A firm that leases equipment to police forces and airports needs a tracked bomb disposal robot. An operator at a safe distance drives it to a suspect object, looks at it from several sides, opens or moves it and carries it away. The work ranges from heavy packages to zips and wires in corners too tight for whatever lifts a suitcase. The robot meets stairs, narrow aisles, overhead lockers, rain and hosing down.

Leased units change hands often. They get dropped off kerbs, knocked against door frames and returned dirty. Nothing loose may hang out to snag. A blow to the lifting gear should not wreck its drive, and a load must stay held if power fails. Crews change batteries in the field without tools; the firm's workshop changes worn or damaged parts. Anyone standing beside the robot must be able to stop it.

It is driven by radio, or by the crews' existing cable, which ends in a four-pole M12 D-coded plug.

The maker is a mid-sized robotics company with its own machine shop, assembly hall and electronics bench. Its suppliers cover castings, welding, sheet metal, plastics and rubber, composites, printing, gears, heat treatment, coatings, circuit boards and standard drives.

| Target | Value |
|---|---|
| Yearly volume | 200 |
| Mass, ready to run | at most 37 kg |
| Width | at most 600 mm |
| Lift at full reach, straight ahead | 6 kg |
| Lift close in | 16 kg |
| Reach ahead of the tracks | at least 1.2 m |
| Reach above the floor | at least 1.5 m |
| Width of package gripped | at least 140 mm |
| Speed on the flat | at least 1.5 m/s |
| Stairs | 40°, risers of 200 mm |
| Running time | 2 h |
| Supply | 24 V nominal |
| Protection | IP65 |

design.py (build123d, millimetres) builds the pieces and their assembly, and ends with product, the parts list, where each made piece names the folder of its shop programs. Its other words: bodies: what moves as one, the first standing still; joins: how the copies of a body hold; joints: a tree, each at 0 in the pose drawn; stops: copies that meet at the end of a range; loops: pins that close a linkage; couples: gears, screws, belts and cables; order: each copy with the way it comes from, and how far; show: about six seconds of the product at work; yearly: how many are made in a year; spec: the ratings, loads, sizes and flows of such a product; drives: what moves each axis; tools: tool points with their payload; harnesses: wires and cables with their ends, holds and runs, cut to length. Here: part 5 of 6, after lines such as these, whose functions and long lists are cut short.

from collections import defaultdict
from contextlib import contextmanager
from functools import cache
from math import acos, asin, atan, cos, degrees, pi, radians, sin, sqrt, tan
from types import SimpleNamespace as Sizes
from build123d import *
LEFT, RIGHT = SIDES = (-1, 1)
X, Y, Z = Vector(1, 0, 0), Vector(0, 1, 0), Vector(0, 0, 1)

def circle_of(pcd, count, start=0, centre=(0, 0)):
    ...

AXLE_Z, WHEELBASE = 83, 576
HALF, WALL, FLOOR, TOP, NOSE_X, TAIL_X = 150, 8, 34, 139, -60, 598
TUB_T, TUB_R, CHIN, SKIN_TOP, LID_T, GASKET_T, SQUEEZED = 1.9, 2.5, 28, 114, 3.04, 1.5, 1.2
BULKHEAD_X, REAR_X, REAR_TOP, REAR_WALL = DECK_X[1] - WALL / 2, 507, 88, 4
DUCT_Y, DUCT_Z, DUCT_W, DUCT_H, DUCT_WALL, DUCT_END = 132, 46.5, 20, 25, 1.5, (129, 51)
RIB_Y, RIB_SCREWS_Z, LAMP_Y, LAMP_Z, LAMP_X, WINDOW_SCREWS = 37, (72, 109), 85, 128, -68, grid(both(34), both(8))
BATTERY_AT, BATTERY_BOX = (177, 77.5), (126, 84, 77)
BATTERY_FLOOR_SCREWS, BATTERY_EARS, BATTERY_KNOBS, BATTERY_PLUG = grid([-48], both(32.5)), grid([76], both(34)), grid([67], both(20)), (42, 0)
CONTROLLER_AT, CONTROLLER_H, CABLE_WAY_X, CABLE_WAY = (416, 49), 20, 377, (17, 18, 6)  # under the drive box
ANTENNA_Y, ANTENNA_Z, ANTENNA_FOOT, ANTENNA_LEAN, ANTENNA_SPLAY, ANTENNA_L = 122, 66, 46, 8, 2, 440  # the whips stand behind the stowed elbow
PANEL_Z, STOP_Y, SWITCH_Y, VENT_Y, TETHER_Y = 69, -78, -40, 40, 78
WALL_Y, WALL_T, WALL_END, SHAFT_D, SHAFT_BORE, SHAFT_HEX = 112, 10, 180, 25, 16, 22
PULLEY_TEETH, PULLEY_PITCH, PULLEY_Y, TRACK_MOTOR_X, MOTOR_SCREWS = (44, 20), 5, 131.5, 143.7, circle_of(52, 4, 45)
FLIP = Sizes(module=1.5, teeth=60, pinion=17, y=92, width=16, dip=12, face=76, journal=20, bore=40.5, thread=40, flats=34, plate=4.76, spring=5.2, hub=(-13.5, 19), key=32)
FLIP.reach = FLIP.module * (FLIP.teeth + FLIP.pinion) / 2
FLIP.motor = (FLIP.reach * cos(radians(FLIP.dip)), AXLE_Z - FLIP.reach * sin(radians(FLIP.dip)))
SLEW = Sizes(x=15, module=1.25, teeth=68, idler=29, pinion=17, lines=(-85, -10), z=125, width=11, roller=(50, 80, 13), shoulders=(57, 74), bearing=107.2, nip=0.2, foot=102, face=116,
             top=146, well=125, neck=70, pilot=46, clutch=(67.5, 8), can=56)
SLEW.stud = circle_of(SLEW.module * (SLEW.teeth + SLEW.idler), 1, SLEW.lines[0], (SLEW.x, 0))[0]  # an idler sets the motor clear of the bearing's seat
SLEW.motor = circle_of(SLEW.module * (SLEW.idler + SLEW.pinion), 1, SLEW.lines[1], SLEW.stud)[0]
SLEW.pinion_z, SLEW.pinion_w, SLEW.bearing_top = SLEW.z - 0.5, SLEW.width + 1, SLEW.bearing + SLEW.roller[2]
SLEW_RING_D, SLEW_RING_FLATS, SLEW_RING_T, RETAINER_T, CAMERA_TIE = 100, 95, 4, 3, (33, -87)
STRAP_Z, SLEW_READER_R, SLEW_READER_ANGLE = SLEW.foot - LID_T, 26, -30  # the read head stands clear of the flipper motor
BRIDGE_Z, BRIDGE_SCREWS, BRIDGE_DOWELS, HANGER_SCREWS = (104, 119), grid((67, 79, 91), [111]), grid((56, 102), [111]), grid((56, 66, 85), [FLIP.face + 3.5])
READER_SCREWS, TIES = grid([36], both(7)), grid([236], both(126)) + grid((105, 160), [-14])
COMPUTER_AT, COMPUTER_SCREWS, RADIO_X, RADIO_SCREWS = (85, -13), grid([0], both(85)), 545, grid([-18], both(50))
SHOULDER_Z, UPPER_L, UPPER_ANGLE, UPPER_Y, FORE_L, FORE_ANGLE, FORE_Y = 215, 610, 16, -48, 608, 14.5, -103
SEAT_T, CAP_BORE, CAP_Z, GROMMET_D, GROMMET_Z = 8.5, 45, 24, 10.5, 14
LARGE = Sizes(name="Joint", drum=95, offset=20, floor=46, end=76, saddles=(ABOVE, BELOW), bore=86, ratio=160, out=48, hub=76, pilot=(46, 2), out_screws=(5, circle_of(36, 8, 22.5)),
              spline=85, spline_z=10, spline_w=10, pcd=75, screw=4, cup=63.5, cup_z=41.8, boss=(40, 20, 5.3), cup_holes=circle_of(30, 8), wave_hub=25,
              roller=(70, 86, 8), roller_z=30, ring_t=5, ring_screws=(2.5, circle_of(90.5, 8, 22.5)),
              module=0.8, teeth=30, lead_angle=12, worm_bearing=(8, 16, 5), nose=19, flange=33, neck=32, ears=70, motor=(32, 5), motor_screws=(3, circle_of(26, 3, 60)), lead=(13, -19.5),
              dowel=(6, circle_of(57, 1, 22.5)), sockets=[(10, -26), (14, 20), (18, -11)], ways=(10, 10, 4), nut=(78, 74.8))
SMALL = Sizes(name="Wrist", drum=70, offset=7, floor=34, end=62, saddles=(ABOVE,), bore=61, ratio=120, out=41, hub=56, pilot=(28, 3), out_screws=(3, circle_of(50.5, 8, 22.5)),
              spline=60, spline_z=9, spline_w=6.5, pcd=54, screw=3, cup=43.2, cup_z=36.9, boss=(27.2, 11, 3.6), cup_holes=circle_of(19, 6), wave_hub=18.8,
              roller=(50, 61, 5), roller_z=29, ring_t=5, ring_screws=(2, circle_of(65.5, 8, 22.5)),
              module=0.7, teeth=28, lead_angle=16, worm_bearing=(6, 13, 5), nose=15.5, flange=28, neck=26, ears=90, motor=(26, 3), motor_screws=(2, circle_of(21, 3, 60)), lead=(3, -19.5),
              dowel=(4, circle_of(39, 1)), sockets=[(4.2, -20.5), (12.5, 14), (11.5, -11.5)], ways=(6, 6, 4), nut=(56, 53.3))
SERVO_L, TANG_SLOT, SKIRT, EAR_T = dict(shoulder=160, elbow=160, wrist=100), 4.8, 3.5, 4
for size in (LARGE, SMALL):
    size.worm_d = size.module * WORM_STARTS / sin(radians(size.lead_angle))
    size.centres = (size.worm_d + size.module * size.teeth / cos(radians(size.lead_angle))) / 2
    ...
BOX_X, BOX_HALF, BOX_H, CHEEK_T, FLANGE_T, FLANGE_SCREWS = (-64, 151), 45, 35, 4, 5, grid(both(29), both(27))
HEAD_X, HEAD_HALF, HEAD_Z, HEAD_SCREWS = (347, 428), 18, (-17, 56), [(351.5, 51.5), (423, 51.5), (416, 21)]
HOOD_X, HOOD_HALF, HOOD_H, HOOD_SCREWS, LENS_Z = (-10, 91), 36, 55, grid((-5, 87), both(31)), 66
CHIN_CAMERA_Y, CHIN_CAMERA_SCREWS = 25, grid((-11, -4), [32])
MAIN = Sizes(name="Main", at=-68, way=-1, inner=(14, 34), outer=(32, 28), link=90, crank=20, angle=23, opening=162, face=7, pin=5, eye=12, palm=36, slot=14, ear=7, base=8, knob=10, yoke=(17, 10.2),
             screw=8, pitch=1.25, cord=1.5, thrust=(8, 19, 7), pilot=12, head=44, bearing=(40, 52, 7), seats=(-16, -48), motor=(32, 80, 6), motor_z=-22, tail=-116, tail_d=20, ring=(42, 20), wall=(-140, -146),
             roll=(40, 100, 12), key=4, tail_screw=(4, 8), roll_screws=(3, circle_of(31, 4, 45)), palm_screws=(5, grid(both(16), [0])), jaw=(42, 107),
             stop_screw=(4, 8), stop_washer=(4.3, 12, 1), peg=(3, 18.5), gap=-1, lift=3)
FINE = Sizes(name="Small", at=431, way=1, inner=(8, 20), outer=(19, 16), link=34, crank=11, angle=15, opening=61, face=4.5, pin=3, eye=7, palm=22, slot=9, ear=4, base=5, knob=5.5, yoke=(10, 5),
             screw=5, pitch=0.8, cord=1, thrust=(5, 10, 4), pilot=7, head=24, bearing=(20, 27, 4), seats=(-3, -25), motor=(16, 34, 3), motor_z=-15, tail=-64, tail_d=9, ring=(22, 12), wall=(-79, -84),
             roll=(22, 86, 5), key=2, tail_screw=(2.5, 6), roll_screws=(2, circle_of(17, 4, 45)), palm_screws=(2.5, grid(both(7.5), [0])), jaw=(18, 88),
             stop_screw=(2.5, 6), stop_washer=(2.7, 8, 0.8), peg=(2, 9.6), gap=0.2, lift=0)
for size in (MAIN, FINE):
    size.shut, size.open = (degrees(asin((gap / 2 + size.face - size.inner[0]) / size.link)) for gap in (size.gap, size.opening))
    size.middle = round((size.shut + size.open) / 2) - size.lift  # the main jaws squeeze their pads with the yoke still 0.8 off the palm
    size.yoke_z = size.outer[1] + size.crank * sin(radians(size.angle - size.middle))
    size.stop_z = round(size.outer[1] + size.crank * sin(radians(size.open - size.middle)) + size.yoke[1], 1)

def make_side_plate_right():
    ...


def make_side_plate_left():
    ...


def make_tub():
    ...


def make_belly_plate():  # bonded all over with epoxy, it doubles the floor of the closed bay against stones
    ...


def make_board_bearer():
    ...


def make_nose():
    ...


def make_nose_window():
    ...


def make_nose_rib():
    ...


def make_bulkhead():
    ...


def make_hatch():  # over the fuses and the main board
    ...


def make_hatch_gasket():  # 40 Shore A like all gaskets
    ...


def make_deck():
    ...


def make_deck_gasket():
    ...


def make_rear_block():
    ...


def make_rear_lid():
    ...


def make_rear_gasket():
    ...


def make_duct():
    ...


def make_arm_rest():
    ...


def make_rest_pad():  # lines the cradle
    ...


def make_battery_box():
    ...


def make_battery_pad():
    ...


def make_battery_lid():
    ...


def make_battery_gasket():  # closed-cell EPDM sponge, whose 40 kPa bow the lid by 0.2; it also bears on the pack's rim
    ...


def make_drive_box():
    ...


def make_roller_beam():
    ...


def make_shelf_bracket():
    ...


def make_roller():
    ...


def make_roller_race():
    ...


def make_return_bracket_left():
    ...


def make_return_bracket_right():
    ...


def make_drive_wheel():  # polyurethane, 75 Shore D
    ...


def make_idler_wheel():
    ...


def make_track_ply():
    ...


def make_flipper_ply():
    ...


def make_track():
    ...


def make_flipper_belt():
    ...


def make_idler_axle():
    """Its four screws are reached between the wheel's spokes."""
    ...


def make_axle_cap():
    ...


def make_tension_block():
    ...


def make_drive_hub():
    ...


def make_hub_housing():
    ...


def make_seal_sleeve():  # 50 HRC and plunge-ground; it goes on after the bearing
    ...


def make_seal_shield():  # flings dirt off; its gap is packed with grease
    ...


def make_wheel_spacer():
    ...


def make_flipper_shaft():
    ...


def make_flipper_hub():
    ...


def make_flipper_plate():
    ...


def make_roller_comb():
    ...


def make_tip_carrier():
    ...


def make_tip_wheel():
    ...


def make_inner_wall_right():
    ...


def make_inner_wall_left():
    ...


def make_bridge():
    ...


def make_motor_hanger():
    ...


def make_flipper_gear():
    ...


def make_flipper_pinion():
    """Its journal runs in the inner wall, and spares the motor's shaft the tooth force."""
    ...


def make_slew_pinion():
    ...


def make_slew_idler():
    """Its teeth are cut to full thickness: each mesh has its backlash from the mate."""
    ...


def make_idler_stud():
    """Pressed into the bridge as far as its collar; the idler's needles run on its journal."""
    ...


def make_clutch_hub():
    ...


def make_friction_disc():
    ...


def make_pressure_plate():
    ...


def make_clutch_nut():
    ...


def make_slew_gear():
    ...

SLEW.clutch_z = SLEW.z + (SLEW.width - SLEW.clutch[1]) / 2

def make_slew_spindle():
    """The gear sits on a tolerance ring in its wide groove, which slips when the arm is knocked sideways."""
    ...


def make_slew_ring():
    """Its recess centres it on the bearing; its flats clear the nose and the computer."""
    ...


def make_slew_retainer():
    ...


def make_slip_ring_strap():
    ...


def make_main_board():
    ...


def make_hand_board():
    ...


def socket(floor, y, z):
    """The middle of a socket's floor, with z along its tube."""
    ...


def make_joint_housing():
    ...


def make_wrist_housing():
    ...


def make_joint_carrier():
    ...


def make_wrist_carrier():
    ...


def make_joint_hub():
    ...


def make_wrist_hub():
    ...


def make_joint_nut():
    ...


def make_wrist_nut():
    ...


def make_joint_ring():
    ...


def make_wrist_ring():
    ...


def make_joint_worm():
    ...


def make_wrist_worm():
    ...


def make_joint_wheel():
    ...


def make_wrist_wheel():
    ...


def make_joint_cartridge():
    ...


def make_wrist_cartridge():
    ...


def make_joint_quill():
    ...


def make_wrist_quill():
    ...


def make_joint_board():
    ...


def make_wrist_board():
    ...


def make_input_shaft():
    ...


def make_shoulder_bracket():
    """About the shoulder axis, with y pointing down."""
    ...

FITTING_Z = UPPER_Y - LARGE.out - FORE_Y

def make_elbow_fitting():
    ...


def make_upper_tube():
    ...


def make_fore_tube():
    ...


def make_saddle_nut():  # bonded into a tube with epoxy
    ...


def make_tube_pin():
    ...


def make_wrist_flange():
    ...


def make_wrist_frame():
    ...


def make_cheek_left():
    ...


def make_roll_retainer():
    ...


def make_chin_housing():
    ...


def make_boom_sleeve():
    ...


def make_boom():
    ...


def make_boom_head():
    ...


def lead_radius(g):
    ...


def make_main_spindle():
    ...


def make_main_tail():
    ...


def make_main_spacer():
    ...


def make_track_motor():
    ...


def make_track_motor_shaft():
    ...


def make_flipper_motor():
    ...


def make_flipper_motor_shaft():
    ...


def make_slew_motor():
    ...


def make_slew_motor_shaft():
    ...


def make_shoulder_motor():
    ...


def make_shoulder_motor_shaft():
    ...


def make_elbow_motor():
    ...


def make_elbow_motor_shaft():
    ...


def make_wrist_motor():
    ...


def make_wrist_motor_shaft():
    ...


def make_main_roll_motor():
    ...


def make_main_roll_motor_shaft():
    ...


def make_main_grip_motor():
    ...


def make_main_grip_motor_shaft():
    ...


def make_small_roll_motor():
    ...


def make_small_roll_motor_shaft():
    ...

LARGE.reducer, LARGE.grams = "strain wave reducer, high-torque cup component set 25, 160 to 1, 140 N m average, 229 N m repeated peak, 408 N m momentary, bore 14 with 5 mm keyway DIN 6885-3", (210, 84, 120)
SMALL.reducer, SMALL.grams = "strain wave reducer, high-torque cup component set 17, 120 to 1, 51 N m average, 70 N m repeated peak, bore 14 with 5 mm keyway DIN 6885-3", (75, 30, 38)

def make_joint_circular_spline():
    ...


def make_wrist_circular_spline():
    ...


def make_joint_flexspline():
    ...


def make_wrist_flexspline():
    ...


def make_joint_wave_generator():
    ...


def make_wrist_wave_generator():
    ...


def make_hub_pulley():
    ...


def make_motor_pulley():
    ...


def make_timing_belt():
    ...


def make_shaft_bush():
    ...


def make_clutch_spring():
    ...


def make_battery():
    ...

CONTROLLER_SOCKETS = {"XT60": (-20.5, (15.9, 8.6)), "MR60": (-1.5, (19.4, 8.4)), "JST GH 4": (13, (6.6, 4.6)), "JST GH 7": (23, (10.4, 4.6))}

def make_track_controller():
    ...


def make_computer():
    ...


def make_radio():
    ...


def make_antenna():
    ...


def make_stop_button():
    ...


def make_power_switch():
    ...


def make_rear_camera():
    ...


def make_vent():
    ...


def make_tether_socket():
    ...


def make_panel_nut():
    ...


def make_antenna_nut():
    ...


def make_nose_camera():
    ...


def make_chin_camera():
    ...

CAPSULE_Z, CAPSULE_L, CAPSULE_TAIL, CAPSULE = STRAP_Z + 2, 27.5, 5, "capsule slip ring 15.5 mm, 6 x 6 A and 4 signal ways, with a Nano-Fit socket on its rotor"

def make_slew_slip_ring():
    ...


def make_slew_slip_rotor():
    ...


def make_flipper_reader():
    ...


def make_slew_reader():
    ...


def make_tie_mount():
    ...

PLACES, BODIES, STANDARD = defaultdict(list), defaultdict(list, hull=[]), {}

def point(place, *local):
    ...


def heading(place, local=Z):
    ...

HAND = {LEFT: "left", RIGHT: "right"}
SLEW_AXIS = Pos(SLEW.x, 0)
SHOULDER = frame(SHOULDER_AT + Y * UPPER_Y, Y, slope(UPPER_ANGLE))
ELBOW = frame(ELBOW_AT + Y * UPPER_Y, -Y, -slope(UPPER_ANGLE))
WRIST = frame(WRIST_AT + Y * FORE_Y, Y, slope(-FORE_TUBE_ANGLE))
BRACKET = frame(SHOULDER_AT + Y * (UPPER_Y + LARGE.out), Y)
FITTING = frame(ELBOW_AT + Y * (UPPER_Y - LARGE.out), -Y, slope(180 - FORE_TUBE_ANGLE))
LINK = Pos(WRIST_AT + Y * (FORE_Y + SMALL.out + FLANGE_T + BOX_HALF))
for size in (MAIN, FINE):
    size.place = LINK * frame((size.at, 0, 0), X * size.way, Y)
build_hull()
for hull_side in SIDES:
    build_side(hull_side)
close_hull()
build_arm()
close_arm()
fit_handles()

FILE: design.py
# Electrics
# VBAT   two 25.2 V 10 Ah packs, each with a 25 A fuse for its 18 A; AWG12 PTFE (27 A) and XT60 to the main board. The computer holds the sum of all drives under 35 A
# LOGIC  VBAT by a 3 A fuse and the power switch, 1.3 A: computer (which feeds the three hull cameras), radio, and 3.3 V for the flipper and slew encoders (SSI)
# DRIVE  VBAT by two 40 A relays in series, whose coils lie behind the stop button. K1 closes first and charges the rail through 2.7 ohm across K2, to within 1.4 V against its standing 0.5 A
#        The node reads the rail and closes K2 at 90%; it drops K1 if that takes over 0.1 s, and won't start on a welded contact
#        The stop button also takes the track drives' enable away, which closes their brakes, and the node tells the other drives. What the motors give back reaches the packs through a diode
#   tracks   25 A fuse, AWG12 and XT60 to the servo drive in each side box; from there phases (AWG12, MR60), Hall sensors and brake (GH) to the motor; 14.7 A at the rated torque, 26.7 A for the seconds of a peak
#     CAN and enable run in one screened cable of two twisted pairs, the Hall sensors in another; each screen ends on its cable's ground pin at the supplying end
#   flipper and slew servos   7.5 and 5 A fuses, AWG20, Nano-Fit; drive and brake output come with the servo, on CAN. The flippers' is limited to 4 A, and gives its full torque up to half speed
#   arm   three feeds of 5.2 A, each with a 7.5 A fuse and an AWG20 pair, so that all its axes move at once: SHOULDER, ELBOW (8.5 A for the seconds of a peak), and +24V for wrist, link 3 and the joint boards
#     With the CAN and video pairs they run through the slip ring, a plug under the arm's foot and each joint's quill, from joint board to joint board
#     Each pair is twisted in the tubes. In the quills the fine-stranded wires lie loose, and J1 is plugged in so that they are straight at the middle of the joint's range
#     shoulder, elbow and wrist servos   on their joint boards, whose MA730 reads the magnet on the quill; the wrist's has a 4 A fuse there
#     rolls and grips   four DRV8251A bridges on the hand board, which report their current and are limited to 1.9, 2.5, 0.5 and 0.5 A; the grips and their encoders by a slip ring each
#     roll brakes   0.5 A fuse and a low-side switch each on the hand board, which also reads the rolls' absolute encoders
#     zoom, chin and boom cameras   1 A fuse, video switch and balanced line driver on the hand board; the boom camera has a plug of its own and a coaxial cable

HARNESSES = []
FREE_LENGTHS = {  # from each end or hold to the next
    "Left pack": [205],
    "Left loom": [100, 125, 90, 111, 206, 120, 140, 145, 150, 150, 60, 50, 90],
    "Left aerial": [85],
    "Left nose camera": [95, 27],
    "Right pack": [205],
    "Right loom": [100, 125, 90, 111, 206, 120, 140, 145, 150, 140, 130, 85, 54, 135],
    "Right aerial": [85],
    "Right nose camera": [115],
    "Tether port": [50],
    "Computer lead": [135],
    "Drive loom": [70, 75, 135, 145, 135, 60, 50, 100, 95, 80, 105, 70],
    "Turret": [145, 125],
    "Upper arm": [39, 50, 139, 95, 39, 50, 139, 95, 505],
    "Forearm": [27, 27, 80, 90, 145, 700],
    "Wrist": [170, 120],
    "Main gripper": [90, 37, 110, 110],
    "Boom": [100, 110, 38, 160, 40, 60, 125, 110],
    "Chin camera": [140, 100],
    "Zoom camera": [70],
    "Main grip motor": [85],
    "Small grip motor": [50],
}
AFT, MAIN_PCB, HAND_PCB = "Radio-1", "Main board-1", "Hand board-1"


def harness(name, after, ends, holds, runs, *cores, cables=(), sleeved=(), cover="braid", duct=None):
    lengths, laid = iter(FREE_LENGTHS.get(name, [])), []
    for run in runs:
        laid.append([word for stop in run[:-1] for word in ((stop, next(lengths, 0)) if isinstance(stop, str) else (Vector(stop),))] + run[-1:])
        if (run[0], run[-1]) in sleeved:
            laid[-1] = {"via": laid[-1], "cover": cover, **({"in": duct} if duct else {})}
    HARNESSES.append({"name": name, "after": after, "ends": ends, "holds": holds, "runs": laid, "wires": sum(cores, []), "cables": list(cables)})


def plug(board, ref, threaded=False, **more):
    return {"board": board, "ref": ref, "fitted_in_place": threaded, **more}


def end(on, by, at, out, row=None, place=Pos(), **more):
    return {"on": on, "by": by, "at": point(place, at), "out": heading(place, Vector(out).normalized()), **({"row": heading(place, row)} if row else {}), **more}


def hold(at, along=X, place=Pos(), **by):
    return {"at": point(place, at), "along": heading(place, Vector(along).normalized()), **by}


def via(place, *points):
    return [point(place, p) for p in points]


def wires(a, b, *cores, shift=0, skip=0):
    """Cores as (net, size and colour, amps), pin for pin; at a they start shift pins further on, at b skip pins."""
    return [[net, f"{a}.{k + shift}", f"{b}.{k + skip}", size if "silicone" in size else size + " PTFE", amps] for k, (net, size, amps) in enumerate(cores, 1)]


def pinned(a, b, pins_a, pins_b, *cores):
    """Cores between the pins named."""
    return [wires(a, b, core, shift=i - 1, skip=k - 1)[0] for i, k, core in zip(pins_a, pins_b, cores)]


def signals(*nets, size="AWG28"):
    return [(net, f"{size} {colour}", 0.1) for net, colour in zip(nets, ("orange", "grey", "white", "violet", "brown", "blue", "pink"))]


def screened(a, b, *nets, kind=None, d=2.6, shift=0, skip=0):
    return {"kind": kind or f"{len(nets)}x0.08 screened cable", "d": d, "from": a, "to": b,
            "cores": [[net, str(k + shift), str(k + skip), colour, 0.15] for k, (net, colour) in enumerate(zip(nets, ("red", "black", "yellow", "white", "green")), 1)]}


CAN = [("CANH", "AWG26 yellow", 0.05), ("CANL", "AWG26 green", 0.05)]
TRACK_AMPS, PACK_AMPS, ARM_AMPS = 14.7, 18, 5.2
BUS = [(net, size + " flex", amps) for net, size, amps in (("+24V", "AWG20 red", ARM_AMPS), CAN[0], ("VIDP", "AWG26 white", 0.02), ("GND", "AWG20 black", ARM_AMPS), CAN[1], ("VIDN", "AWG26 blue", 0.02))]


def trunk(shoulder, elbow):
    """The arm's bus with the feeds of its two large servos."""
    supply, can_high, video_plus, ground, can_low, video_minus = BUS
    return [(shoulder, "AWG20 orange flex", ARM_AMPS), can_high, (elbow, "AWG20 brown flex", ARM_AMPS), video_plus, supply, ground, can_low, ground, video_minus, ground]


def servo(rail, amps):
    return [(rail, "AWG20 red", amps), CAN[0], ("GND", "AWG20 black", amps), CAN[1]]


def motor_pair(name):
    size, amps = ("AWG22", 1.7) if name[0] == "M" else ("AWG28", 0.35)
    return [(name + "_A", size + " red", amps), (name + "_B", size + " blue", amps)]


def grip_encoder(letter):
    return signals("+3V3", "GND", letter + "GRIP_EA", letter + "GRIP_EB", size="AWG30")


def gripper_wires(letter):
    """From the hand board's power and sense plugs to a roll motor and to the slip ring of its grip."""
    roll = signals("BRAKES", letter + "ROLL_BRAKE", "+3V3", "GND", letter + "ROLL_ANGLE", size="AWG30")
    return (wires("hand", "roll", *motor_pair(letter + "ROLL")) + wires("hand", "ring", *motor_pair(letter + "GRIP"), shift=2)
            + wires("sense", "roll", *roll, skip=2) + wires("sense", "ring", *grip_encoder(letter), shift=5, skip=2))


def coil(place, r, z0, z1, turns, start=90):
    """Points of a spare length wound about the z of that place."""
    count = round(6 * turns)
    return via(place, *[(*circle_of(2 * r, 1, start + 60 * k)[0], z0 + (z1 - z0) * k / count) for k in range(1, count)])


def wire_side(side):
    n, hand = SIDES.index(side) + 1, HAND[side].capitalize()
    p, inward = lambda x, y, z: (x, side * y, z), Y * -side
    # The pack's lead has a loop of slack, so that its plug follows the pack out of the box
    harness(f"{hand} pack", AFT, dict(board=plug(MAIN_PCB, f"J{n}", keyed="by gender"), pack=end(f"Battery-{n}", "XT60", p(BATTERY_AT[0] + BATTERY_PLUG[0], HALF + 3 + SQUEEZED, BATTERY_AT[1]), inward, X)), {},
            [["board", p(205, 72, 106), p(212, 48, 118), p(226, 66, 128), p(222, 104, 120), p(219, 118, 90), "pack"]], wires("board", "pack", ("GND", "AWG12 black flex", PACK_AMPS), ("PACK_" + hand[0], "AWG12 red flex", PACK_AMPS)),
            sleeved=[("board", "pack")])
    box, way = PLACES["Track controller"][n - 1], CABLE_WAY_X
    ends = dict(power=plug(MAIN_PCB, f"J{n + 2}", keyed="by gender"), can=plug(MAIN_PCB, f"J{n + 4}", keyed="by length and label"), motor=end(f"Track motor-{n}", "lead", p(TRACK_MOTOR_X + 30, 100, AXLE_Z), X))
    holds = dict(tie=hold(p(236, 126, FLOOR + 9.4), tie=f"Tie mount-{n}"), box=hold(p(345, DUCT_Y, DUCT_Z)), rear=hold(p(535, 105, 64), p(0.4, -1, 0.2)))
    runs = [["power", p(232, 92, 92), p(212, 112, 60), "tie"], ["can", p(226, 84, 86), p(208, 108, 74), p(212, 122, 50), "tie"], ["motor", p(195, 110, 76), p(208, 124, 52), "tie"], ["tie", p(275, DUCT_Y, DUCT_Z), "box"],
            ["box", p(410, 127, 52), p(REAR_X + 4, *DUCT_END), "rear"]]
    # Each lead rises beside the controller and arches over into its socket
    arches = dict(supply=[p(way - 9, 134, 49.5), p(way - 2, 150, 49.5), p(way - 3, 184, 49), p(way + 8, 197, 49)],
                  phases=[p(way - 9, 134, 42.5), p(way - 2, 150, 42.5), p(way, 186, 41), p(way + 22, 201, 42)],
                  bus=[p(way + 4, 150, 51), p(way + 7, 178, 56), p(way + 29, 196, 57)], halls=[p(way + 5, 150, 44), p(way + 9, 175, 40), p(way + 35, 194, 40)])
    for (name, arch), (by, (x, _)) in zip(arches.items(), CONTROLLER_SOCKETS.items()):
        ends[name] = end(f"Track controller-{n}", by, (x, 0, CONTROLLER_H), Z, X, box, fitted_in_place=True)
        runs.append(["box", *arch, name])
    cores = [wires("power", "supply", ("GND", "AWG12 black flex", TRACK_AMPS), ("TRACK_" + hand[0], "AWG12 red flex", TRACK_AMPS)),
             wires("motor", "phases", ("U", "AWG12 yellow flex", TRACK_AMPS), ("V", "AWG12 blue flex", TRACK_AMPS), ("W", "AWG12 brown flex", TRACK_AMPS)),
             wires("motor", "halls", *signals("BRAKE_P", "BRAKE_N", size="AWG26"), shift=8, skip=5)]
    cables = [screened("can", "bus", "CANH", "CANL", "STOP", "GND", kind="4x0.08 screened cable, twisted pairs", d=3),
              screened("motor", "halls", "HALL_5V", "HALL_0V", "HALL_A", "HALL_B", "HALL_C", d=2.8, shift=3)]
    if side == LEFT:
        ends.update(panel=plug(MAIN_PCB, "J10", True), radio=end("Radio-1", "JST XH 2", p(RADIO_X + 5, 55, 44), -Y, X),
                    stop=end("Stop button-1", "solder", (TAIL_X - 26, STOP_Y, PANEL_Z), -X, Z, pitch=6), switch=end("Power switch-1", "solder", (TAIL_X - 26, SWITCH_Y, PANEL_Z), -X, Z, pitch=6))
        runs += [["panel", p(248, 65, 98), p(225, 105, 74), p(212, 118, 50), "tie"], ["rear", "radio"], ["rear", "stop"], ["rear", p(545, 55, 68), "switch"]]
        cores += [wires("panel", "switch", ("SWITCH", "AWG22 red", 1.3), ("LOGIC", "AWG22 orange", 1.3)), wires("panel", "stop", ("LOGIC", "AWG22 orange", 0.1), ("STOP", "AWG22 violet", 0.1), shift=2),
                  wires("panel", "radio", ("LOGIC", "AWG22 orange", 0.5), ("GND", "AWG22 black", 0.5), shift=4)]
    else:
        ends.update(lan=end("Computer-1", "JST GH 4", (107, 40, 127), X, Y), video=end("Computer-1", "JST GH 3", (107, 55, 127), X, Y),
                    radio=end("Radio-1", "JST GH 4", p(RADIO_X, 55, 46), Y, X, fitted_in_place=True), camera=end("Rear camera-1", "JST GH 3", (TAIL_X - 22, 0, PANEL_Z), -X, Y, fitted_in_place=True))
        holds["over"] = hold(p(187, WALL_Y + WALL_T / 2, 88), Z, tie="Tie mount-5")
        runs += [["lan", p(170, 80, 126), "over"], ["video", p(165, 88, 127), "over"], ["over", p(200, 125, 56), "tie"], ["rear", "radio"], ["rear", p(535, 30, 70), "camera"]]
        cables += [screened("lan", "radio", "TX_P", "TX_N", "RX_P", "RX_N"), screened("video", "camera", "CAMERA", "GND", "REAR_VIDEO")]
    harness(f"{hand} loom", AFT, ends, holds, runs, *cores, cables=cables, sleeved=[("tie", "box"), ("box", "rear")], duct=f"Duct-{n}")
    harness(f"{hand} aerial", AFT, dict(radio=end("Radio-1", "SMA", p(RADIO_X - 18, 55, 43), -inward), antenna=end(f"Antenna-{n}", "SMA", p(TAIL_X - 13, ANTENNA_Y, ANTENNA_Z), -X)), {},
            [["radio", p(538, 105, 48), "antenna"]], cables=[{"kind": "RG178 coax", "d": 1.8, "from": "radio", "to": "antenna", "amps": 0.2}])
    ties = dict(tie=hold((*CAMERA_TIE, BRIDGE_Z[1] + 6), tie="Tie mount-6")) if side == LEFT else {}  # keeps the lead off the slew's gears
    harness(f"{hand} nose camera", AFT, dict(camera=end(f"Nose camera-{n}", "lead", p(LAMP_X + 17, LAMP_Y - 24, LAMP_Z - 4.5), X), video=end("Computer-1", "JST GH 3", (63, COMPUTER_AT[1] + side * 72, 127), -X, Y, fitted_in_place=True)), ties,
            [["camera", *ties, "video"]], cables=[screened("video", "camera", "CAMERA", "GND", "NOSE_VIDEO")])


def wire_hull():
    for side in SIDES:
        wire_side(side)
    harness("Tether port", AFT, dict(radio=end("Radio-1", "JST GH 5", (RADIO_X + 15, 55, 46), Y, X), socket=end("Tether socket-1", "solder", (TAIL_X - 16, TETHER_Y, PANEL_Z), -X, Z, pitch=2.5)), {},
            [["radio", (561, 76, 54), "socket"]], wires("radio", "socket", *signals("TD_P", "RD_P", "TD_N", "RD_N")))
    harness("Computer lead", AFT, dict(board=plug(MAIN_PCB, "J11"), computer=end("Computer-1", "JST PH 6", (107, -22, 127), X, Y)), {}, [["board", (182, -22, 110), "computer"]],
            wires("board", "computer", ("LOGIC", "AWG24 orange", 0.8), ("GND", "AWG24 black", 0.8), *CAN, *BUS[2::3]))
    ends = dict(flipper=end("Flipper motor-1", "lead", (FLIP.motor[0] + 40, 2, FLIP.motor[1] + 8), -Y), slew=end("Slew motor-1", "lead", (SLEW.motor[0] + SLEW.can / 2, SLEW.motor[1], 48), X),
                arm=end("Slew slip ring-1", "lead", (SLEW.x + 3, -2, CAPSULE_Z - CAPSULE_TAIL), -Z), tilt=end("Flipper reader-1", "lead", (41, 7 - WALL_Y, AXLE_Z), X),
                turn=end("Slew reader-1", "lead", point(PLACES["Slew reader"][0], SLEW_READER_R, -8, -1), -Z), **{ref: plug(MAIN_PCB, ref, keyed="by length and label") for ref in ("J7", "J8", "J9")},
                **{ref: plug(MAIN_PCB, ref, keyed="by pin count") for ref in ("J12", "J13")})
    holds = {name: hold((*TIES[k], FLOOR + 7.3), tie=f"Tie mount-{k + 1}") for name, k in (("front", 2), ("back", 3))}
    runs = [["flipper", (90, -14, 68), (86, -14, 48), "front"], ["slew", (90, -52, 44), (86, -26, 40), "front"], ["arm", (20, -5, 62), (32, -8, 44), (56, -10, 39), "front"], ["tilt", (72, -94, 72), (85, -64, 57), (85, -24, 42), "front"], ["turn", (32, -20, 80), (32, -17, 56), (50, -14, 40), "front"], ["front", "back"],
            ["back", "fan"], ["fan", (205, 30, 102), "J7"], ["fan", (205, -35, 106), "J8"], ["fan", (205, -16, 100), "J9"], ["fan", (186, -30, 100), (190, -66, 86), "J12"], ["fan", (186, -30, 94), "J13"]]
    harness("Drive loom", AFT, ends, dict(holds, fan=hold((180, -8, 76), (0.1, 0, 1))), runs, wires("J7", "flipper", *servo("FLIPPER", 4)), wires("J8", "slew", *servo("SLEW", 2.5)), wires("J9", "arm", *trunk("SHOULDER", "ELBOW")),
            wires("J12", "tilt", *signals("+3V3", "GND", "FLIP_CLOCK", "FLIP_DATA")), wires("J13", "turn", *signals("+3V3", "GND", "SLEW_CLOCK", "SLEW_DATA")))


def through_quill(s, place):
    """From the joint board's J1 round under the cover, and out along the axis."""
    x, y = s.sockets[0]
    return via(place, (21 - x, y / 2 - 2, -24), (4, -1, -23.5), (0, 0, -15), (0, 0, 15), (0, 0, s.out))


def joint_branch(name, s, place, board, motor):
    """Ends, holds and runs between a joint board and the tie round its servo."""
    bearing_out = Vector(0, s.lead[0] - s.centres, s.lead[1]).normalized()
    on_motor = lambda x, r: Vector(s.motor_face + x, s.centres) + bearing_out * r
    d, length = s.motor[0], SERVO_L[name]
    bus, tap, lead, fork, tie = (f"{name} {part}" for part in ("bus", "tap", "servo", "fork", "tie"))
    ends = {bus: plug(board, "J2", True, keyed="black housing"), tap: plug(board, "J3", True), lead: end(motor, "Nano-Fit 2x2", on_motor(length, -5), X, Y, place, after=board)}
    holds = {fork: hold((s.bore / 2 - 7, s.lead[0], -20.3), -X, place), tie: hold(on_motor(length - 40, d / 2 + 2.3), X, place, tie=motor, after=board)}
    return ends, holds, [[bus, fork], [tap, fork], [fork, *via(place, (s.bore / 2 + 1, *s.lead), (s.motor_face + 2, *s.lead), on_motor(35, d / 2 + 3)), tie], [tie, point(place, on_motor(length + 22, 7)), lead]]

def wire_arm():
    laid = "@link 3"
    quill = lambda board: plug(board, "J1", True, keyed="white housing")
    grip = lambda piece, **more: hold((0, 0, 3), Z, PLACES[piece][0], by=piece + "-1", **more)
    harness("Turret", laid, dict(ring=end("Slew slip rotor-1", "Nano-Fit 2x5", (SLEW.x, 0, CAPSULE_Z + CAPSULE_L), Z, X, after="Slew seal-1"), board=quill("Joint board-1")), dict(grommet=grip("Grommet 4")),
            [["board", *through_quill(LARGE, SHOULDER), point(BRACKET, 0, 5, 12), "grommet"],
             ["grommet", *via(SLEW_AXIS, (0, GROMMET_Z, 150), (10, 12, 134), (16, -3, 129), (7, -15, 135), (1, -8, 144)), "ring"]], wires("board", "ring", *trunk("SERVO", "NEXT")))
    lower, upper = joint_branch("shoulder", LARGE, SHOULDER, "Joint board-1", "Shoulder motor-1"), joint_branch("elbow", LARGE, ELBOW, "Joint board-2", "Elbow motor-1")
    spare = coil(SHOULDER * socket(UPPER_L / 2, LARGE.offset, 0), 15, -60, 60, 3.5, -105)  # lets either servo come right out of the tube, with its tie and plug
    harness("Upper arm", laid, lower[0] | upper[0], lower[1] | upper[1], lower[2] + upper[2] + [["shoulder tie", *spare, "elbow tie"]],
            pinned("shoulder bus", "elbow bus", (1, 2, 4, 6, 7, 9, 3, 8), (1, 2, 4, 6, 7, 9, 5, 10), *BUS, ("NEXT>SERVO", "AWG20 brown flex", ARM_AMPS), BUS[3]),
            *[wires(f"{joint} tap", f"{joint} servo", *servo("SERVO", ARM_AMPS)) for joint in ("shoulder", "elbow")], sleeved=[("shoulder tie", "elbow tie")], cover="twisted")
    ends, holds, runs = joint_branch("wrist", SMALL, WRIST, "Wrist board-1", "Wrist motor-1")
    # The forearm's wires drop from the fitting down the open tube, and the split grommet follows them; their spare coil lets the wrist servo come right out, with its tie and plug
    spare = coil(FITTING * socket(FORE_L / 2, 0, FITTING_Z), 15, -110, 10, 3.5, 90)
    runs += [["elbow", *through_quill(LARGE, ELBOW), point(FITTING, 5, 0, 12), "grommet"], ["grommet", point(FITTING, 70, 0, GROMMET_Z), *spare, "wrist tie"]]
    harness("Forearm", laid, dict(ends, elbow=quill("Joint board-2")), dict(holds, grommet=grip("Grommet 3", after="Grommet 3-1")), runs, pinned("elbow", "wrist bus", (5, 2, 4, 10, 7, 9), range(1, 7), *BUS),
            wires("wrist tap", "wrist servo", *servo("SERVO", 2.2)), sleeved=[("grommet", "wrist tie")], cover="twisted")

    link = lambda *points: via(LINK, *points)
    slot = lambda y, top: link((75, y, top), (81, y, top - 14), (81.5, y, 33))
    harness("Wrist", laid, dict(wrist=quill("Wrist board-1"), hand=plug(HAND_PCB, "J1", True)), dict(tie=hold((50, -35.3, 4), X, LINK, tie="Tie mount-7", after="Tie mount-7")),
            [["wrist", *through_quill(SMALL, WRIST), *link((8, -30, 1)), "tie"], ["hand", *slot(-16, 66), *link((87, -27, 18), (76, -35, 6)), "tie"]], wires("wrist", "hand", *BUS))
    harness("Main gripper", laid, dict(hand=plug(HAND_PCB, "J3", True), sense=plug(HAND_PCB, "J6", True),
                                       roll=end("Main roll motor-1", "lead", (132, -14.1, 14.1), (-1, -0.7, 0.7), place=LINK), ring=end("Main slip ring-1", "lead", (60, 21, 0), Y, place=LINK)),
            dict(tie=hold((100, -6, 21.3), X, LINK, tie="Main roll motor-1", after="Boom-1")),
            [["hand", *link((60, -8, 63)), *slot(-7, 63), "tie"], ["tie", "roll"], ["tie", *link((114, 8, 28), (102, 31, 16), (75, 35, 9)), "ring"],
             ["sense", *link((50, -10, 66), (62, -10, 69)), *slot(-10, 66), "tie"]], gripper_wires("M"))
    ends = dict(hand=plug(HAND_PCB, "J2", True), sense=plug(HAND_PCB, "J7", True), roll=end("Small roll motor-1", "lead", (HEAD_X[0] - FINE.roll[1], 0, 0), -X, place=LINK),
                ring=end("Small slip ring-1", "solder", (358, 6, 9.2), (0, 0.3, 1), X, LINK, pitch=1.5), camera=end("Boom camera-1", "JST GH 4", (HEAD_X[1] - 22, 0, 39), -X, Y, LINK, fitted_in_place=True),
                video=plug(HAND_PCB, "J8", True, keyed="by length and label"))
    holds = dict(tie=hold((126, 5, 21.4), X, LINK, tie="Main roll motor-1", after="Boom-1"), boom=hold((226, 0, 9), X, LINK), head=hold((372, -5, 26), (1, 0, 1), LINK))
    harness("Boom", laid, ends, holds, [["hand", *slot(-2, 60), "tie"], ["tie", *link((178, 5, 21.8), (194, 2, 14)), "boom"], ["boom", "roll"], ["boom", *link((262, 0, 14), (350, 0, 14.3)), "head"],
                                        ["head", "camera"], ["head", *link((376, 3, 38), (365, 9, 30)), "ring"], ["sense", *link((50, 5, 62), (62, 7, 66)), *slot(10, 63), "tie"], ["video", *slot(6, 58), "tie"]],
            gripper_wires("S"), wires("video", "camera", *signals("CAMERA", "GND")), cables=[screened("video", "camera", "BOOM_VIDEO", "GND", kind="75 ohm micro coax", d=1.3, shift=2, skip=2)])
    harness("Chin camera", laid, dict(hand=plug(HAND_PCB, "J4", True, keyed="by length and label"), camera=end("Chin camera-1", "lead", (BOX_X[0] + 19, CHIN_CAMERA_Y, -BOX_H - 12), X, place=LINK)),
            dict(tie=hold((35, 29, -26.9), X, LINK, tie="Tie mount-8", after="Tie mount-8")),
            [["hand", *slot(17, 58), *link((88, 29, 14), (75, 36, 0), (52, 31, -22)), "tie"], ["tie", *link((4, 24, -22), (-7, 20, -33), (-16, 20, -46)), "camera"]],
            wires("hand", "camera", *signals("CAMERA", "GND", "CHIN_VIDEO1", "CHIN_VIDEO2")))
    harness("Zoom camera", laid, dict(hand=plug(HAND_PCB, "J5"), camera=end("Zoom camera-1", "JST GH 5", (HOOD_X[0] + 45, -8, LENS_Z - 6), X, Y, LINK)), {},
            [["hand", *link((54, 10, 74), (50, -4, 76)), "camera"]], wires("hand", "camera", *signals("CAMERA", "GND", "ZOOM_VIDEO", "ZOOM_TX", "ZOOM_RX")))
    for g in (MAIN, FINE):
        ends = dict(ring=end(f"{g.name} slip rotor-1", "lead", (0, lead_radius(g), g.wall[0] + g.ring[1]), Z, X, g.place, after=f"@{g.name.lower()} tail"),
                    motor=end(f"{g.name} grip motor-1", "solder", (0, lead_radius(g), g.motor_z - g.motor[1]), -Z, X, g.place, pitch=g.cord))
        spare = coil(g.place, g.motor[0] / 3, g.tail + 10.5, g.motor_z - g.motor[1] - 2.5, 1)  # one turn behind the motor, so that the tail can stand off
        harness(f"{g.name} grip motor", f"{g.name} grip motor-1", ends, {}, [["ring", *spare, "motor"]], wires("ring", "motor", *motor_pair(g.name[0] + "GRIP"), *grip_encoder(g.name[0])))


wire_hull()
wire_arm()

def standard_part(name):
    shape, *sizes = STANDARD[name]
    return shape(*sizes)


if __name__ == "__main__":
    assembly = Compound(children=[
        PLACES["Tub"][0] * make_tub(),  # Tub-1
        *[place * make_tie_mount() for place in PLACES["Tie mount"]],  # Tie mount
        *[place * make_nose_rib() for place in PLACES["Nose rib"]],  # Nose rib
        *[place * standard_part("Button screw M3x8") for place in PLACES["Button screw M3x8"]],  # Button screw M3x8
        PLACES["Bridge"][0] * make_bridge(),  # Bridge-1
        *[place * standard_part("Pin 6x16") for place in PLACES["Pin 6x16"]],  # Pin 6x16
        PLACES["Idler stud"][0] * make_idler_stud(),  # Idler stud-1
        PLACES["Slew motor"][0] * make_slew_motor(),  # Slew motor-1
        PLACES["Slew motor shaft"][0] * make_slew_motor_shaft(),  # Slew motor shaft-1
        *[place * standard_part("Sunk screw M3x8") for place in PLACES["Sunk screw M3x8"]],  # Sunk screw M3x8
        PLACES["Bearing 50x80 inner"][0] * standard_part("Bearing 50x80 inner"),  # Bearing 50x80 inner-1
        PLACES["Bearing 50x80 outer"][0] * standard_part("Bearing 50x80 outer"),  # Bearing 50x80 outer-1
        PLACES["Slew ring"][0] * make_slew_ring(),  # Slew ring-1
        *[place * standard_part("Sunk screw M4x12") for place in PLACES["Sunk screw M4x12"]],  # Sunk screw M4x12
        PLACES["Slew pinion"][0] * make_slew_pinion(),  # Slew pinion-1
        PLACES["Slew idler"][0] * make_slew_idler(),  # Slew idler-1
        PLACES["Idler needle cup"][0] * standard_part("Idler needle cup"),  # Idler needle cup-1
        PLACES["Idler shim"][0] * standard_part("Idler shim"),  # Idler shim-1
        PLACES["Circlip 12"][0] * standard_part("Circlip 12"),  # Circlip 12-1
        PLACES["Slew spindle"][0] * make_slew_spindle(),  # Slew spindle-1
        PLACES["Tolerance ring"][0] * standard_part("Tolerance ring"),  # Tolerance ring-1
        PLACES["Slew gear"][0] * make_slew_gear(),  # Slew gear-1
        PLACES["Circlip 70"][0] * standard_part("Circlip 70"),  # Circlip 70-1
        PLACES["Slew retainer"][0] * make_slew_retainer(),  # Slew retainer-1
        PLACES["Slew encoder ring"][0] * standard_part("Slew encoder ring"),  # Slew encoder ring-1
        PLACES["Slip ring strap"][0] * make_slip_ring_strap(),  # Slip ring strap-1
        PLACES["Slew slip ring"][0] * make_slew_slip_ring(),  # Slew slip ring-1
        PLACES["Slew slip rotor"][0] * make_slew_slip_rotor(),  # Slew slip rotor-1
        PLACES["Slew reader"][0] * make_slew_reader(),  # Slew reader-1
        PLACES["Motor hanger"][0] * make_motor_hanger(),  # Motor hanger-1
        PLACES["Flipper motor"][0] * make_flipper_motor(),  # Flipper motor-1
        PLACES["Flipper motor shaft"][0] * make_flipper_motor_shaft(),  # Flipper motor shaft-1
        *[place * standard_part("Cap screw M5x12") for place in PLACES["Cap screw M5x12"]],  # Cap screw M5x12
        PLACES["Flipper pinion"][0] * make_flipper_pinion(),  # Flipper pinion-1
        *[place * standard_part("Cap screw M4x16") for place in PLACES["Cap screw M4x16"]],  # Cap screw M4x16
        PLACES["Flipper shaft"][0] * make_flipper_shaft(),  # Flipper shaft-1
        PLACES["Key 8x5x32"][0] * standard_part("Key 8x5x32"),  # Key 8x5x32-1
        PLACES["Clutch hub"][0] * make_clutch_hub(),  # Clutch hub-1
        *[place * make_friction_disc() for place in PLACES["Friction disc"]],  # Friction disc
        PLACES["Flipper gear"][0] * make_flipper_gear(),  # Flipper gear-1
        PLACES["Pressure plate"][0] * make_pressure_plate(),  # Pressure plate-1
        PLACES["Clutch spring"][0] * make_clutch_spring(),  # Clutch spring-1
        PLACES["Clutch nut"][0] * make_clutch_nut(),  # Clutch nut-1
        PLACES["Set screw M3x8"][0] * standard_part("Set screw M3x8"),  # Set screw M3x8-1
        PLACES["Flipper encoder ring"][0] * standard_part("Flipper encoder ring"),  # Flipper encoder ring-1
        PLACES["Inner wall left"][0] * make_inner_wall_left(),  # Inner wall left-1
        *[place * standard_part("Bearing 45x58 inner") for place in PLACES["Bearing 45x58 inner"]],  # Bearing 45x58 inner
        *[place * standard_part("Bearing 45x58 outer") for place in PLACES["Bearing 45x58 outer"]],  # Bearing 45x58 outer
        *[place * make_track_motor() for place in PLACES["Track motor"]],  # Track motor
        *[place * make_track_motor_shaft() for place in PLACES["Track motor shaft"]],  # Track motor shaft
        *[place * make_motor_pulley() for place in PLACES["Motor pulley"]],  # Motor pulley
        *[place * standard_part("Set screw M4x4") for place in PLACES["Set screw M4x4"]],  # Set screw M4x4
        PLACES["Flipper reader"][0] * make_flipper_reader(),  # Flipper reader-1
        *[place * standard_part("Cap screw M3x20") for place in PLACES["Cap screw M3x20"]],  # Cap screw M3x20
        *[place * standard_part("Cap screw M4x12") for place in PLACES["Cap screw M4x12"]],  # Cap screw M4x12
        *[place * make_drive_hub() for place in PLACES["Drive hub"]],  # Drive hub
        *[place * standard_part("Seal 25") for place in PLACES["Seal 25"]],  # Seal 25
        *[place * standard_part("Bearing 25x37 inner") for place in PLACES["Bearing 25x37 inner"]],  # Bearing 25x37 inner
        *[place * standard_part("Bearing 25x37 outer") for place in PLACES["Bearing 25x37 outer"]],  # Bearing 25x37 outer
        *[place * make_shaft_bush() for place in PLACES["Shaft bush"]],  # Shaft bush
        *[place * standard_part("Key 14x6x14") for place in PLACES["Key 14x6x14"]],  # Key 14x6x14
        *[place * make_hub_pulley() for place in PLACES["Hub pulley"]],  # Hub pulley
        *[place * make_timing_belt() for place in PLACES["Timing belt"]],  # Timing belt
        PLACES["Inner wall right"][0] * make_inner_wall_right(),  # Inner wall right-1
        PLACES["Pinion bush"][0] * standard_part("Pinion bush"),  # Pinion bush-1
        *[place * make_board_bearer() for place in PLACES["Board bearer"]],  # Board bearer
        PLACES["Bulkhead"][0] * make_bulkhead(),  # Bulkhead-1
        *[place * standard_part("Grommet 14") for place in PLACES["Grommet 14"]],  # Grommet 14
        PLACES["Rear block"][0] * make_rear_block(),  # Rear block-1
        *[place * standard_part("Grommet 9") for place in PLACES["Grommet 9"]],  # Grommet 9
        PLACES["Stop button"][0] * make_stop_button(),  # Stop button-1
        *[place * make_panel_nut() for place in PLACES["Panel nut"]],  # Panel nut
        PLACES["Power switch"][0] * make_power_switch(),  # Power switch-1
        PLACES["Rear camera"][0] * make_rear_camera(),  # Rear camera-1
        PLACES["Vent"][0] * make_vent(),  # Vent-1
        PLACES["Tether socket"][0] * make_tether_socket(),  # Tether socket-1
        *[place * make_antenna() for place in PLACES["Antenna"]],  # Antenna
        *[place * make_antenna_nut() for place in PLACES["Antenna nut"]],  # Antenna nut
        PLACES["Arm rest"][0] * make_arm_rest(),  # Arm rest-1
        PLACES["Rest pad"][0] * make_rest_pad(),  # Rest pad-1
        PLACES["Nose"][0] * make_nose(),  # Nose-1
        *[place * make_nose_camera() for place in PLACES["Nose camera"]],  # Nose camera
        *[place * make_nose_window() for place in PLACES["Nose window"]],  # Nose window
        *[place * standard_part("Cap screw M2x6") for place in PLACES["Cap screw M2x6"]],  # Cap screw M2x6
        *[place * make_duct() for place in PLACES["Duct"]],  # Duct
        PLACES["Side plate left"][0] * make_side_plate_left(),  # Side plate left-1
        *[place * make_shelf_bracket() for place in PLACES["Shelf bracket"]],  # Shelf bracket
        *[place * standard_part("Sunk screw M4x16") for place in PLACES["Sunk screw M4x16"]],  # Sunk screw M4x16
        *[place * standard_part("Sunk screw M4x14") for place in PLACES["Sunk screw M4x14"]],  # Sunk screw M4x14
        *[place * standard_part("Wall post") for place in PLACES["Wall post"]],  # Wall post
        *[place * standard_part("Sunk screw M5x35") for place in PLACES["Sunk screw M5x35"]],  # Sunk screw M5x35
        *[place * make_hub_housing() for place in PLACES["Hub housing"]],  # Hub housing
        *[place * standard_part("Seal 45") for place in PLACES["Seal 45"]],  # Seal 45
        *[place * make_seal_sleeve() for place in PLACES["Seal sleeve"]],  # Seal sleeve
        *[place * make_seal_shield() for place in PLACES["Seal shield"]],  # Seal shield
        *[place * make_track_controller() for place in PLACES["Track controller"]],  # Track controller
        PLACES["Side plate right"][0] * make_side_plate_right(),  # Side plate right-1
        PLACES["Belly plate"][0] * make_belly_plate(),  # Belly plate-1
        *[place * standard_part("Sealing screw M3x10") for place in PLACES["Sealing screw M3x10"]],  # Sealing screw M3x10
        *[place * standard_part("Cap screw M3x40") for place in PLACES["Cap screw M3x40"]],  # Cap screw M3x40
        *[place * standard_part("Standoff M3x5") for place in PLACES["Standoff M3x5"]],  # Standoff M3x5
        PLACES["Main board"][0] * make_main_board(),  # Main board-1
        *[place * standard_part("Button screw M3x5") for place in PLACES["Button screw M3x5"]],  # Button screw M3x5
        PLACES["Computer"][0] * make_computer(),  # Computer-1
        PLACES["Radio"][0] * make_radio(),  # Radio-1
        *[place * standard_part("Sealing screw M3x8") for place in PLACES["Sealing screw M3x8"]],  # Sealing screw M3x8
        *[place * make_roller_beam() for place in PLACES["Roller beam"]],  # Roller beam
        *[place * make_roller() for place in PLACES["Roller"]],  # Roller
        *[place * make_roller_race() for place in PLACES["Roller race"]],  # Roller race
        *[place * standard_part("Cap screw M5x16") for place in PLACES["Cap screw M5x16"]],  # Cap screw M5x16
        *[place * standard_part("Button screw M3x12") for place in PLACES["Button screw M3x12"]],  # Button screw M3x12
        *[place * make_battery_box() for place in PLACES["Battery box"]],  # Battery box
        *[place * standard_part("Sunk screw M4x10") for place in PLACES["Sunk screw M4x10"]],  # Sunk screw M4x10
        *[place * standard_part("Cap screw M4x40") for place in PLACES["Cap screw M4x40"]],  # Cap screw M4x40
        *[place * make_battery_pad() for place in PLACES["Battery pad"]],  # Battery pad
        *[place * make_battery() for place in PLACES["Battery"]],  # Battery
        *[place * make_battery_gasket() for place in PLACES["Battery gasket"]],  # Battery gasket
        *[place * make_battery_lid() for place in PLACES["Battery lid"]],  # Battery lid
        *[place * standard_part("Knurled screw M4x12") for place in PLACES["Knurled screw M4x12"]],  # Knurled screw M4x12
        *[place * make_drive_box() for place in PLACES["Drive box"]],  # Drive box
        *[place * standard_part("Cap screw M4x65") for place in PLACES["Cap screw M4x65"]],  # Cap screw M4x65
        *[place * make_return_bracket_left() for place in PLACES["Return bracket left"]],  # Return bracket left
        *[place * make_idler_axle() for place in PLACES["Idler axle"]],  # Idler axle
        *[place * make_tension_block() for place in PLACES["Tension block"]],  # Tension block
        *[place * standard_part("Button screw M5x30") for place in PLACES["Button screw M5x30"]],  # Button screw M5x30
        *[place * make_idler_wheel() for place in PLACES["Idler wheel"]],  # Idler wheel
        *[place * standard_part("Bearing 25x42 inner") for place in PLACES["Bearing 25x42 inner"]],  # Bearing 25x42 inner
        *[place * standard_part("Bearing 25x42 outer") for place in PLACES["Bearing 25x42 outer"]],  # Bearing 25x42 outer
        *[place * make_drive_wheel() for place in PLACES["Drive wheel"]],  # Drive wheel
        *[place * make_track() for place in PLACES["Track"]],  # Track
        *[place * make_track_ply() for place in PLACES["Track ply"]],  # Track ply
        *[place * make_axle_cap() for place in PLACES["Axle cap"]],  # Axle cap
        *[place * make_wheel_spacer() for place in PLACES["Wheel spacer"]],  # Wheel spacer
        *[place * standard_part("Circlip 35") for place in PLACES["Circlip 35"]],  # Circlip 35
        *[place * make_flipper_plate() for place in PLACES["Flipper plate"]],  # Flipper plate
        *[place * make_flipper_hub() for place in PLACES["Flipper hub"]],  # Flipper hub
        *[place * standard_part("Pin 5x12") for place in PLACES["Pin 5x12"]],  # Pin 5x12
        *[place * make_roller_comb() for place in PLACES["Roller comb"]],  # Roller comb
        *[place * standard_part("Sunk screw M3x12") for place in PLACES["Sunk screw M3x12"]],  # Sunk screw M3x12
        *[place * make_tip_carrier() for place in PLACES["Tip carrier"]],  # Tip carrier
        *[place * make_tip_wheel() for place in PLACES["Tip wheel"]],  # Tip wheel
        *[place * standard_part("Bearing 12x24 inner") for place in PLACES["Bearing 12x24 inner"]],  # Bearing 12x24 inner
        *[place * standard_part("Bearing 12x24 outer") for place in PLACES["Bearing 12x24 outer"]],  # Bearing 12x24 outer
        *[place * standard_part("Tip washer") for place in PLACES["Tip washer"]],  # Tip washer
        *[place * standard_part("Cap screw M5x10") for place in PLACES["Cap screw M5x10"]],  # Cap screw M5x10
        *[place * standard_part("Button screw M4x8") for place in PLACES["Button screw M4x8"]],  # Button screw M4x8
        *[place * make_flipper_belt() for place in PLACES["Flipper belt"]],  # Flipper belt
        *[place * make_flipper_ply() for place in PLACES["Flipper ply"]],  # Flipper ply
        *[place * make_return_bracket_right() for place in PLACES["Return bracket right"]],  # Return bracket right
        PLACES["Hatch gasket"][0] * make_hatch_gasket(),  # Hatch gasket-1
        PLACES["Hatch"][0] * make_hatch(),  # Hatch-1
        PLACES["Rear gasket"][0] * make_rear_gasket(),  # Rear gasket-1
        PLACES["Rear lid"][0] * make_rear_lid(),  # Rear lid-1
        PLACES["Deck gasket"][0] * make_deck_gasket(),  # Deck gasket-1
        PLACES["Deck"][0] * make_deck(),  # Deck-1
        *[place * standard_part("Sunk screw M3x10") for place in PLACES["Sunk screw M3x10"]],  # Sunk screw M3x10
        PLACES["Slew seal"][0] * standard_part("Slew seal"),  # Slew seal-1
        PLACES["Shoulder bracket"][0] * make_shoulder_bracket(),  # Shoulder bracket-1
        *[place * make_joint_housing() for place in PLACES["Joint housing"]],  # Joint housing
        *[place * standard_part("Grommet 5.2") for place in PLACES["Grommet 5.2"]],  # Grommet 5.2
        *[place * make_joint_circular_spline() for place in PLACES["Joint circular spline"]],  # Joint circular spline
        *[place * make_joint_hub() for place in PLACES["Joint hub"]],  # Joint hub
        *[place * standard_part("Bearing 70x86 inner") for place in PLACES["Bearing 70x86 inner"]],  # Bearing 70x86 inner
        *[place * standard_part("Bearing 70x86 outer") for place in PLACES["Bearing 70x86 outer"]],  # Bearing 70x86 outer
        *[place * make_joint_nut() for place in PLACES["Joint nut"]],  # Joint nut
        *[place * standard_part("Pin 6x12") for place in PLACES["Pin 6x12"]],  # Pin 6x12
        *[place * make_joint_quill() for place in PLACES["Joint quill"]],  # Joint quill
        *[place * make_joint_flexspline() for place in PLACES["Joint flexspline"]],  # Joint flexspline
        *[place * make_joint_ring() for place in PLACES["Joint ring"]],  # Joint ring
        *[place * standard_part("O-ring 76x1.5") for place in PLACES["O-ring 76x1.5"]],  # O-ring 76x1.5
        *[place * standard_part("Cap screw M2.5x8") for place in PLACES["Cap screw M2.5x8"]],  # Cap screw M2.5x8
        *[place * make_input_shaft() for place in PLACES["Input shaft"]],  # Input shaft
        *[place * make_joint_wheel() for place in PLACES["Joint wheel"]],  # Joint wheel
        *[place * standard_part("Key 5x3x10") for place in PLACES["Key 5x3x10"]],  # Key 5x3x10
        *[place * make_joint_wave_generator() for place in PLACES["Joint wave generator"]],  # Joint wave generator
        *[place * standard_part("Circlip 14") for place in PLACES["Circlip 14"]],  # Circlip 14
        *[place * standard_part("Bearing 8x12 inner") for place in PLACES["Bearing 8x12 inner"]],  # Bearing 8x12 inner
        *[place * standard_part("Bearing 8x12 outer") for place in PLACES["Bearing 8x12 outer"]],  # Bearing 8x12 outer
        *[place * make_joint_carrier() for place in PLACES["Joint carrier"]],  # Joint carrier
        *[place * standard_part("Bearing 12x21 inner") for place in PLACES["Bearing 12x21 inner"]],  # Bearing 12x21 inner
        *[place * standard_part("Bearing 12x21 outer") for place in PLACES["Bearing 12x21 outer"]],  # Bearing 12x21 outer
        *[place * standard_part("Joint post") for place in PLACES["Joint post"]],  # Joint post
        *[place * make_joint_cartridge() for place in PLACES["Joint cartridge"]],  # Joint cartridge
        *[place * make_joint_worm() for place in PLACES["Joint worm"]],  # Joint worm
        *[place * standard_part("Bearing 8x16 inner") for place in PLACES["Bearing 8x16 inner"]],  # Bearing 8x16 inner
        *[place * standard_part("Bearing 8x16 outer") for place in PLACES["Bearing 8x16 outer"]],  # Bearing 8x16 outer
        *[place * standard_part("Circlip 8") for place in PLACES["Circlip 8"]],  # Circlip 8
        PLACES["Shoulder motor"][0] * make_shoulder_motor(),  # Shoulder motor-1
        PLACES["Shoulder motor shaft"][0] * make_shoulder_motor_shaft(),  # Shoulder motor shaft-1
        *[place * standard_part("Cap screw M3x8") for place in PLACES["Cap screw M3x8"]],  # Cap screw M3x8
        *[place * standard_part("Cap screw M3x10") for place in PLACES["Cap screw M3x10"]],  # Cap screw M3x10
        *[place * standard_part("Encoder magnet") for place in PLACES["Encoder magnet"]],  # Encoder magnet
        *[place * make_joint_board() for place in PLACES["Joint board"]],  # Joint board
        PLACES["Grommet 4"][0] * standard_part("Grommet 4"),  # Grommet 4-1
        *[place * standard_part("Cap screw M5x14") for place in PLACES["Cap screw M5x14"]],  # Cap screw M5x14
        PLACES["Upper tube"][0] * make_upper_tube(),  # Upper tube-1
        *[place * make_saddle_nut() for place in PLACES["Saddle nut"]],  # Saddle nut
        *[place * standard_part("Cap screw M4x14") for place in PLACES["Cap screw M4x14"]],  # Cap screw M4x14
        *[place * make_tube_pin() for place in PLACES["Tube pin"]],  # Tube pin
        PLACES["Elbow motor"][0] * make_elbow_motor(),  # Elbow motor-1
        PLACES["Elbow motor shaft"][0] * make_elbow_motor_shaft(),  # Elbow motor shaft-1
        PLACES["Elbow fitting"][0] * make_elbow_fitting(),  # Elbow fitting-1
        PLACES["Fore tube"][0] * make_fore_tube(),  # Fore tube-1
        PLACES["Wrist housing"][0] * make_wrist_housing(),  # Wrist housing-1
        PLACES["Wrist circular spline"][0] * make_wrist_circular_spline(),  # Wrist circular spline-1
        *[place * standard_part("Cap screw M3x12") for place in PLACES["Cap screw M3x12"]],  # Cap screw M3x12
        PLACES["Wrist hub"][0] * make_wrist_hub(),  # Wrist hub-1
        PLACES["Bearing 50x61 inner"][0] * standard_part("Bearing 50x61 inner"),  # Bearing 50x61 inner-1
        PLACES["Bearing 50x61 outer"][0] * standard_part("Bearing 50x61 outer"),  # Bearing 50x61 outer-1
        PLACES["Wrist nut"][0] * make_wrist_nut(),  # Wrist nut-1
        PLACES["Pin 4x8"][0] * standard_part("Pin 4x8"),  # Pin 4x8-1
        *[place * standard_part("Pin 5x10") for place in PLACES["Pin 5x10"]],  # Pin 5x10
        PLACES["Wrist quill"][0] * make_wrist_quill(),  # Wrist quill-1
        PLACES["Wrist flexspline"][0] * make_wrist_flexspline(),  # Wrist flexspline-1
        PLACES["Wrist ring"][0] * make_wrist_ring(),  # Wrist ring-1
        PLACES["O-ring 56x1.5"][0] * standard_part("O-ring 56x1.5"),  # O-ring 56x1.5-1
        *[place * standard_part("Cap screw M2x8") for place in PLACES["Cap screw M2x8"]],  # Cap screw M2x8
        PLACES["Wrist wheel"][0] * make_wrist_wheel(),  # Wrist wheel-1
        PLACES["Wrist wave generator"][0] * make_wrist_wave_generator(),  # Wrist wave generator-1
        PLACES["Wrist carrier"][0] * make_wrist_carrier(),  # Wrist carrier-1
        *[place * standard_part("Wrist post") for place in PLACES["Wrist post"]],  # Wrist post
        PLACES["Wrist cartridge"][0] * make_wrist_cartridge(),  # Wrist cartridge-1
        PLACES["Wrist worm"][0] * make_wrist_worm(),  # Wrist worm-1
        *[place * standard_part("Bearing 6x13 inner") for place in PLACES["Bearing 6x13 inner"]],  # Bearing 6x13 inner
        *[place * standard_part("Bearing 6x13 outer") for place in PLACES["Bearing 6x13 outer"]],  # Bearing 6x13 outer
        PLACES["Circlip 6"][0] * standard_part("Circlip 6"),  # Circlip 6-1
        PLACES["Wrist motor"][0] * make_wrist_motor(),  # Wrist motor-1
        PLACES["Wrist motor shaft"][0] * make_wrist_motor_shaft(),  # Wrist motor shaft-1
        PLACES["Wrist board"][0] * make_wrist_board(),  # Wrist board-1
        PLACES["Wrist flange"][0] * make_wrist_flange(),  # Wrist flange-1
        PLACES["Cheek left"][0] * make_cheek_left(),  # Cheek left-1
        PLACES["Wrist frame"][0] * make_wrist_frame(),  # Wrist frame-1
        PLACES["Hand board"][0] * make_hand_board(),  # Hand board-1
        PLACES["Chin housing"][0] * make_chin_housing(),  # Chin housing-1
        PLACES["Chin camera"][0] * make_chin_camera(),  # Chin camera-1
        PLACES["Main roll motor"][0] * make_main_roll_motor(),  # Main roll motor-1
        PLACES["Main roll motor shaft"][0] * make_main_roll_motor_shaft(),  # Main roll motor shaft-1
        PLACES["Main spindle"][0] * make_main_spindle(),  # Main spindle-1
        *[place * standard_part("Bearing 40x52 inner") for place in PLACES["Bearing 40x52 inner"]],  # Bearing 40x52 inner
        *[place * standard_part("Bearing 40x52 outer") for place in PLACES["Bearing 40x52 outer"]],  # Bearing 40x52 outer
        PLACES["Main spacer"][0] * make_main_spacer(),  # Main spacer-1
        PLACES["Circlip 40"][0] * standard_part("Circlip 40"),  # Circlip 40-1
        PLACES["Main grip motor"][0] * make_main_grip_motor(),  # Main grip motor-1
        PLACES["Main grip motor shaft"][0] * make_main_grip_motor_shaft(),  # Main grip motor shaft-1
        PLACES["Main tail"][0] * make_main_tail(),  # Main tail-1
        PLACES["Grommet 3.2"][0] * standard_part("Grommet 3.2"),  # Grommet 3.2-1
        PLACES["Main slip ring"][0] * standard_part("Main slip ring"),  # Main slip ring-1
        PLACES["Main slip rotor"][0] * standard_part("Main slip rotor"),  # Main slip rotor-1
        *[place * standard_part("Set screw M4x8") for place in PLACES["Set screw M4x8"]],  # Set screw M4x8
        PLACES["Roll retainer"][0] * make_roll_retainer(),  # Roll retainer-1
        PLACES["Boom sleeve"][0] * make_boom_sleeve(),  # Boom sleeve-1
        *[place * standard_part("Set screw M4x10") for place in PLACES["Set screw M4x10"]],  # Set screw M4x10
        PLACES["Boom"][0] * make_boom(),  # Boom-1
        PLACES["Boom head"][0] * make_boom_head(),  # Boom head-1
        PLACES["Small roll motor"][0] * make_small_roll_motor(),  # Small roll motor-1

        PLACES["Small roll motor shaft"][0] * make_small_roll_motor_shaft(),  # Small roll motor shaft-1
        *[place * standard_part("Sunk screw M2x10") for place in PLACES["Sunk screw M2x10"]],  # Sunk screw M2x10
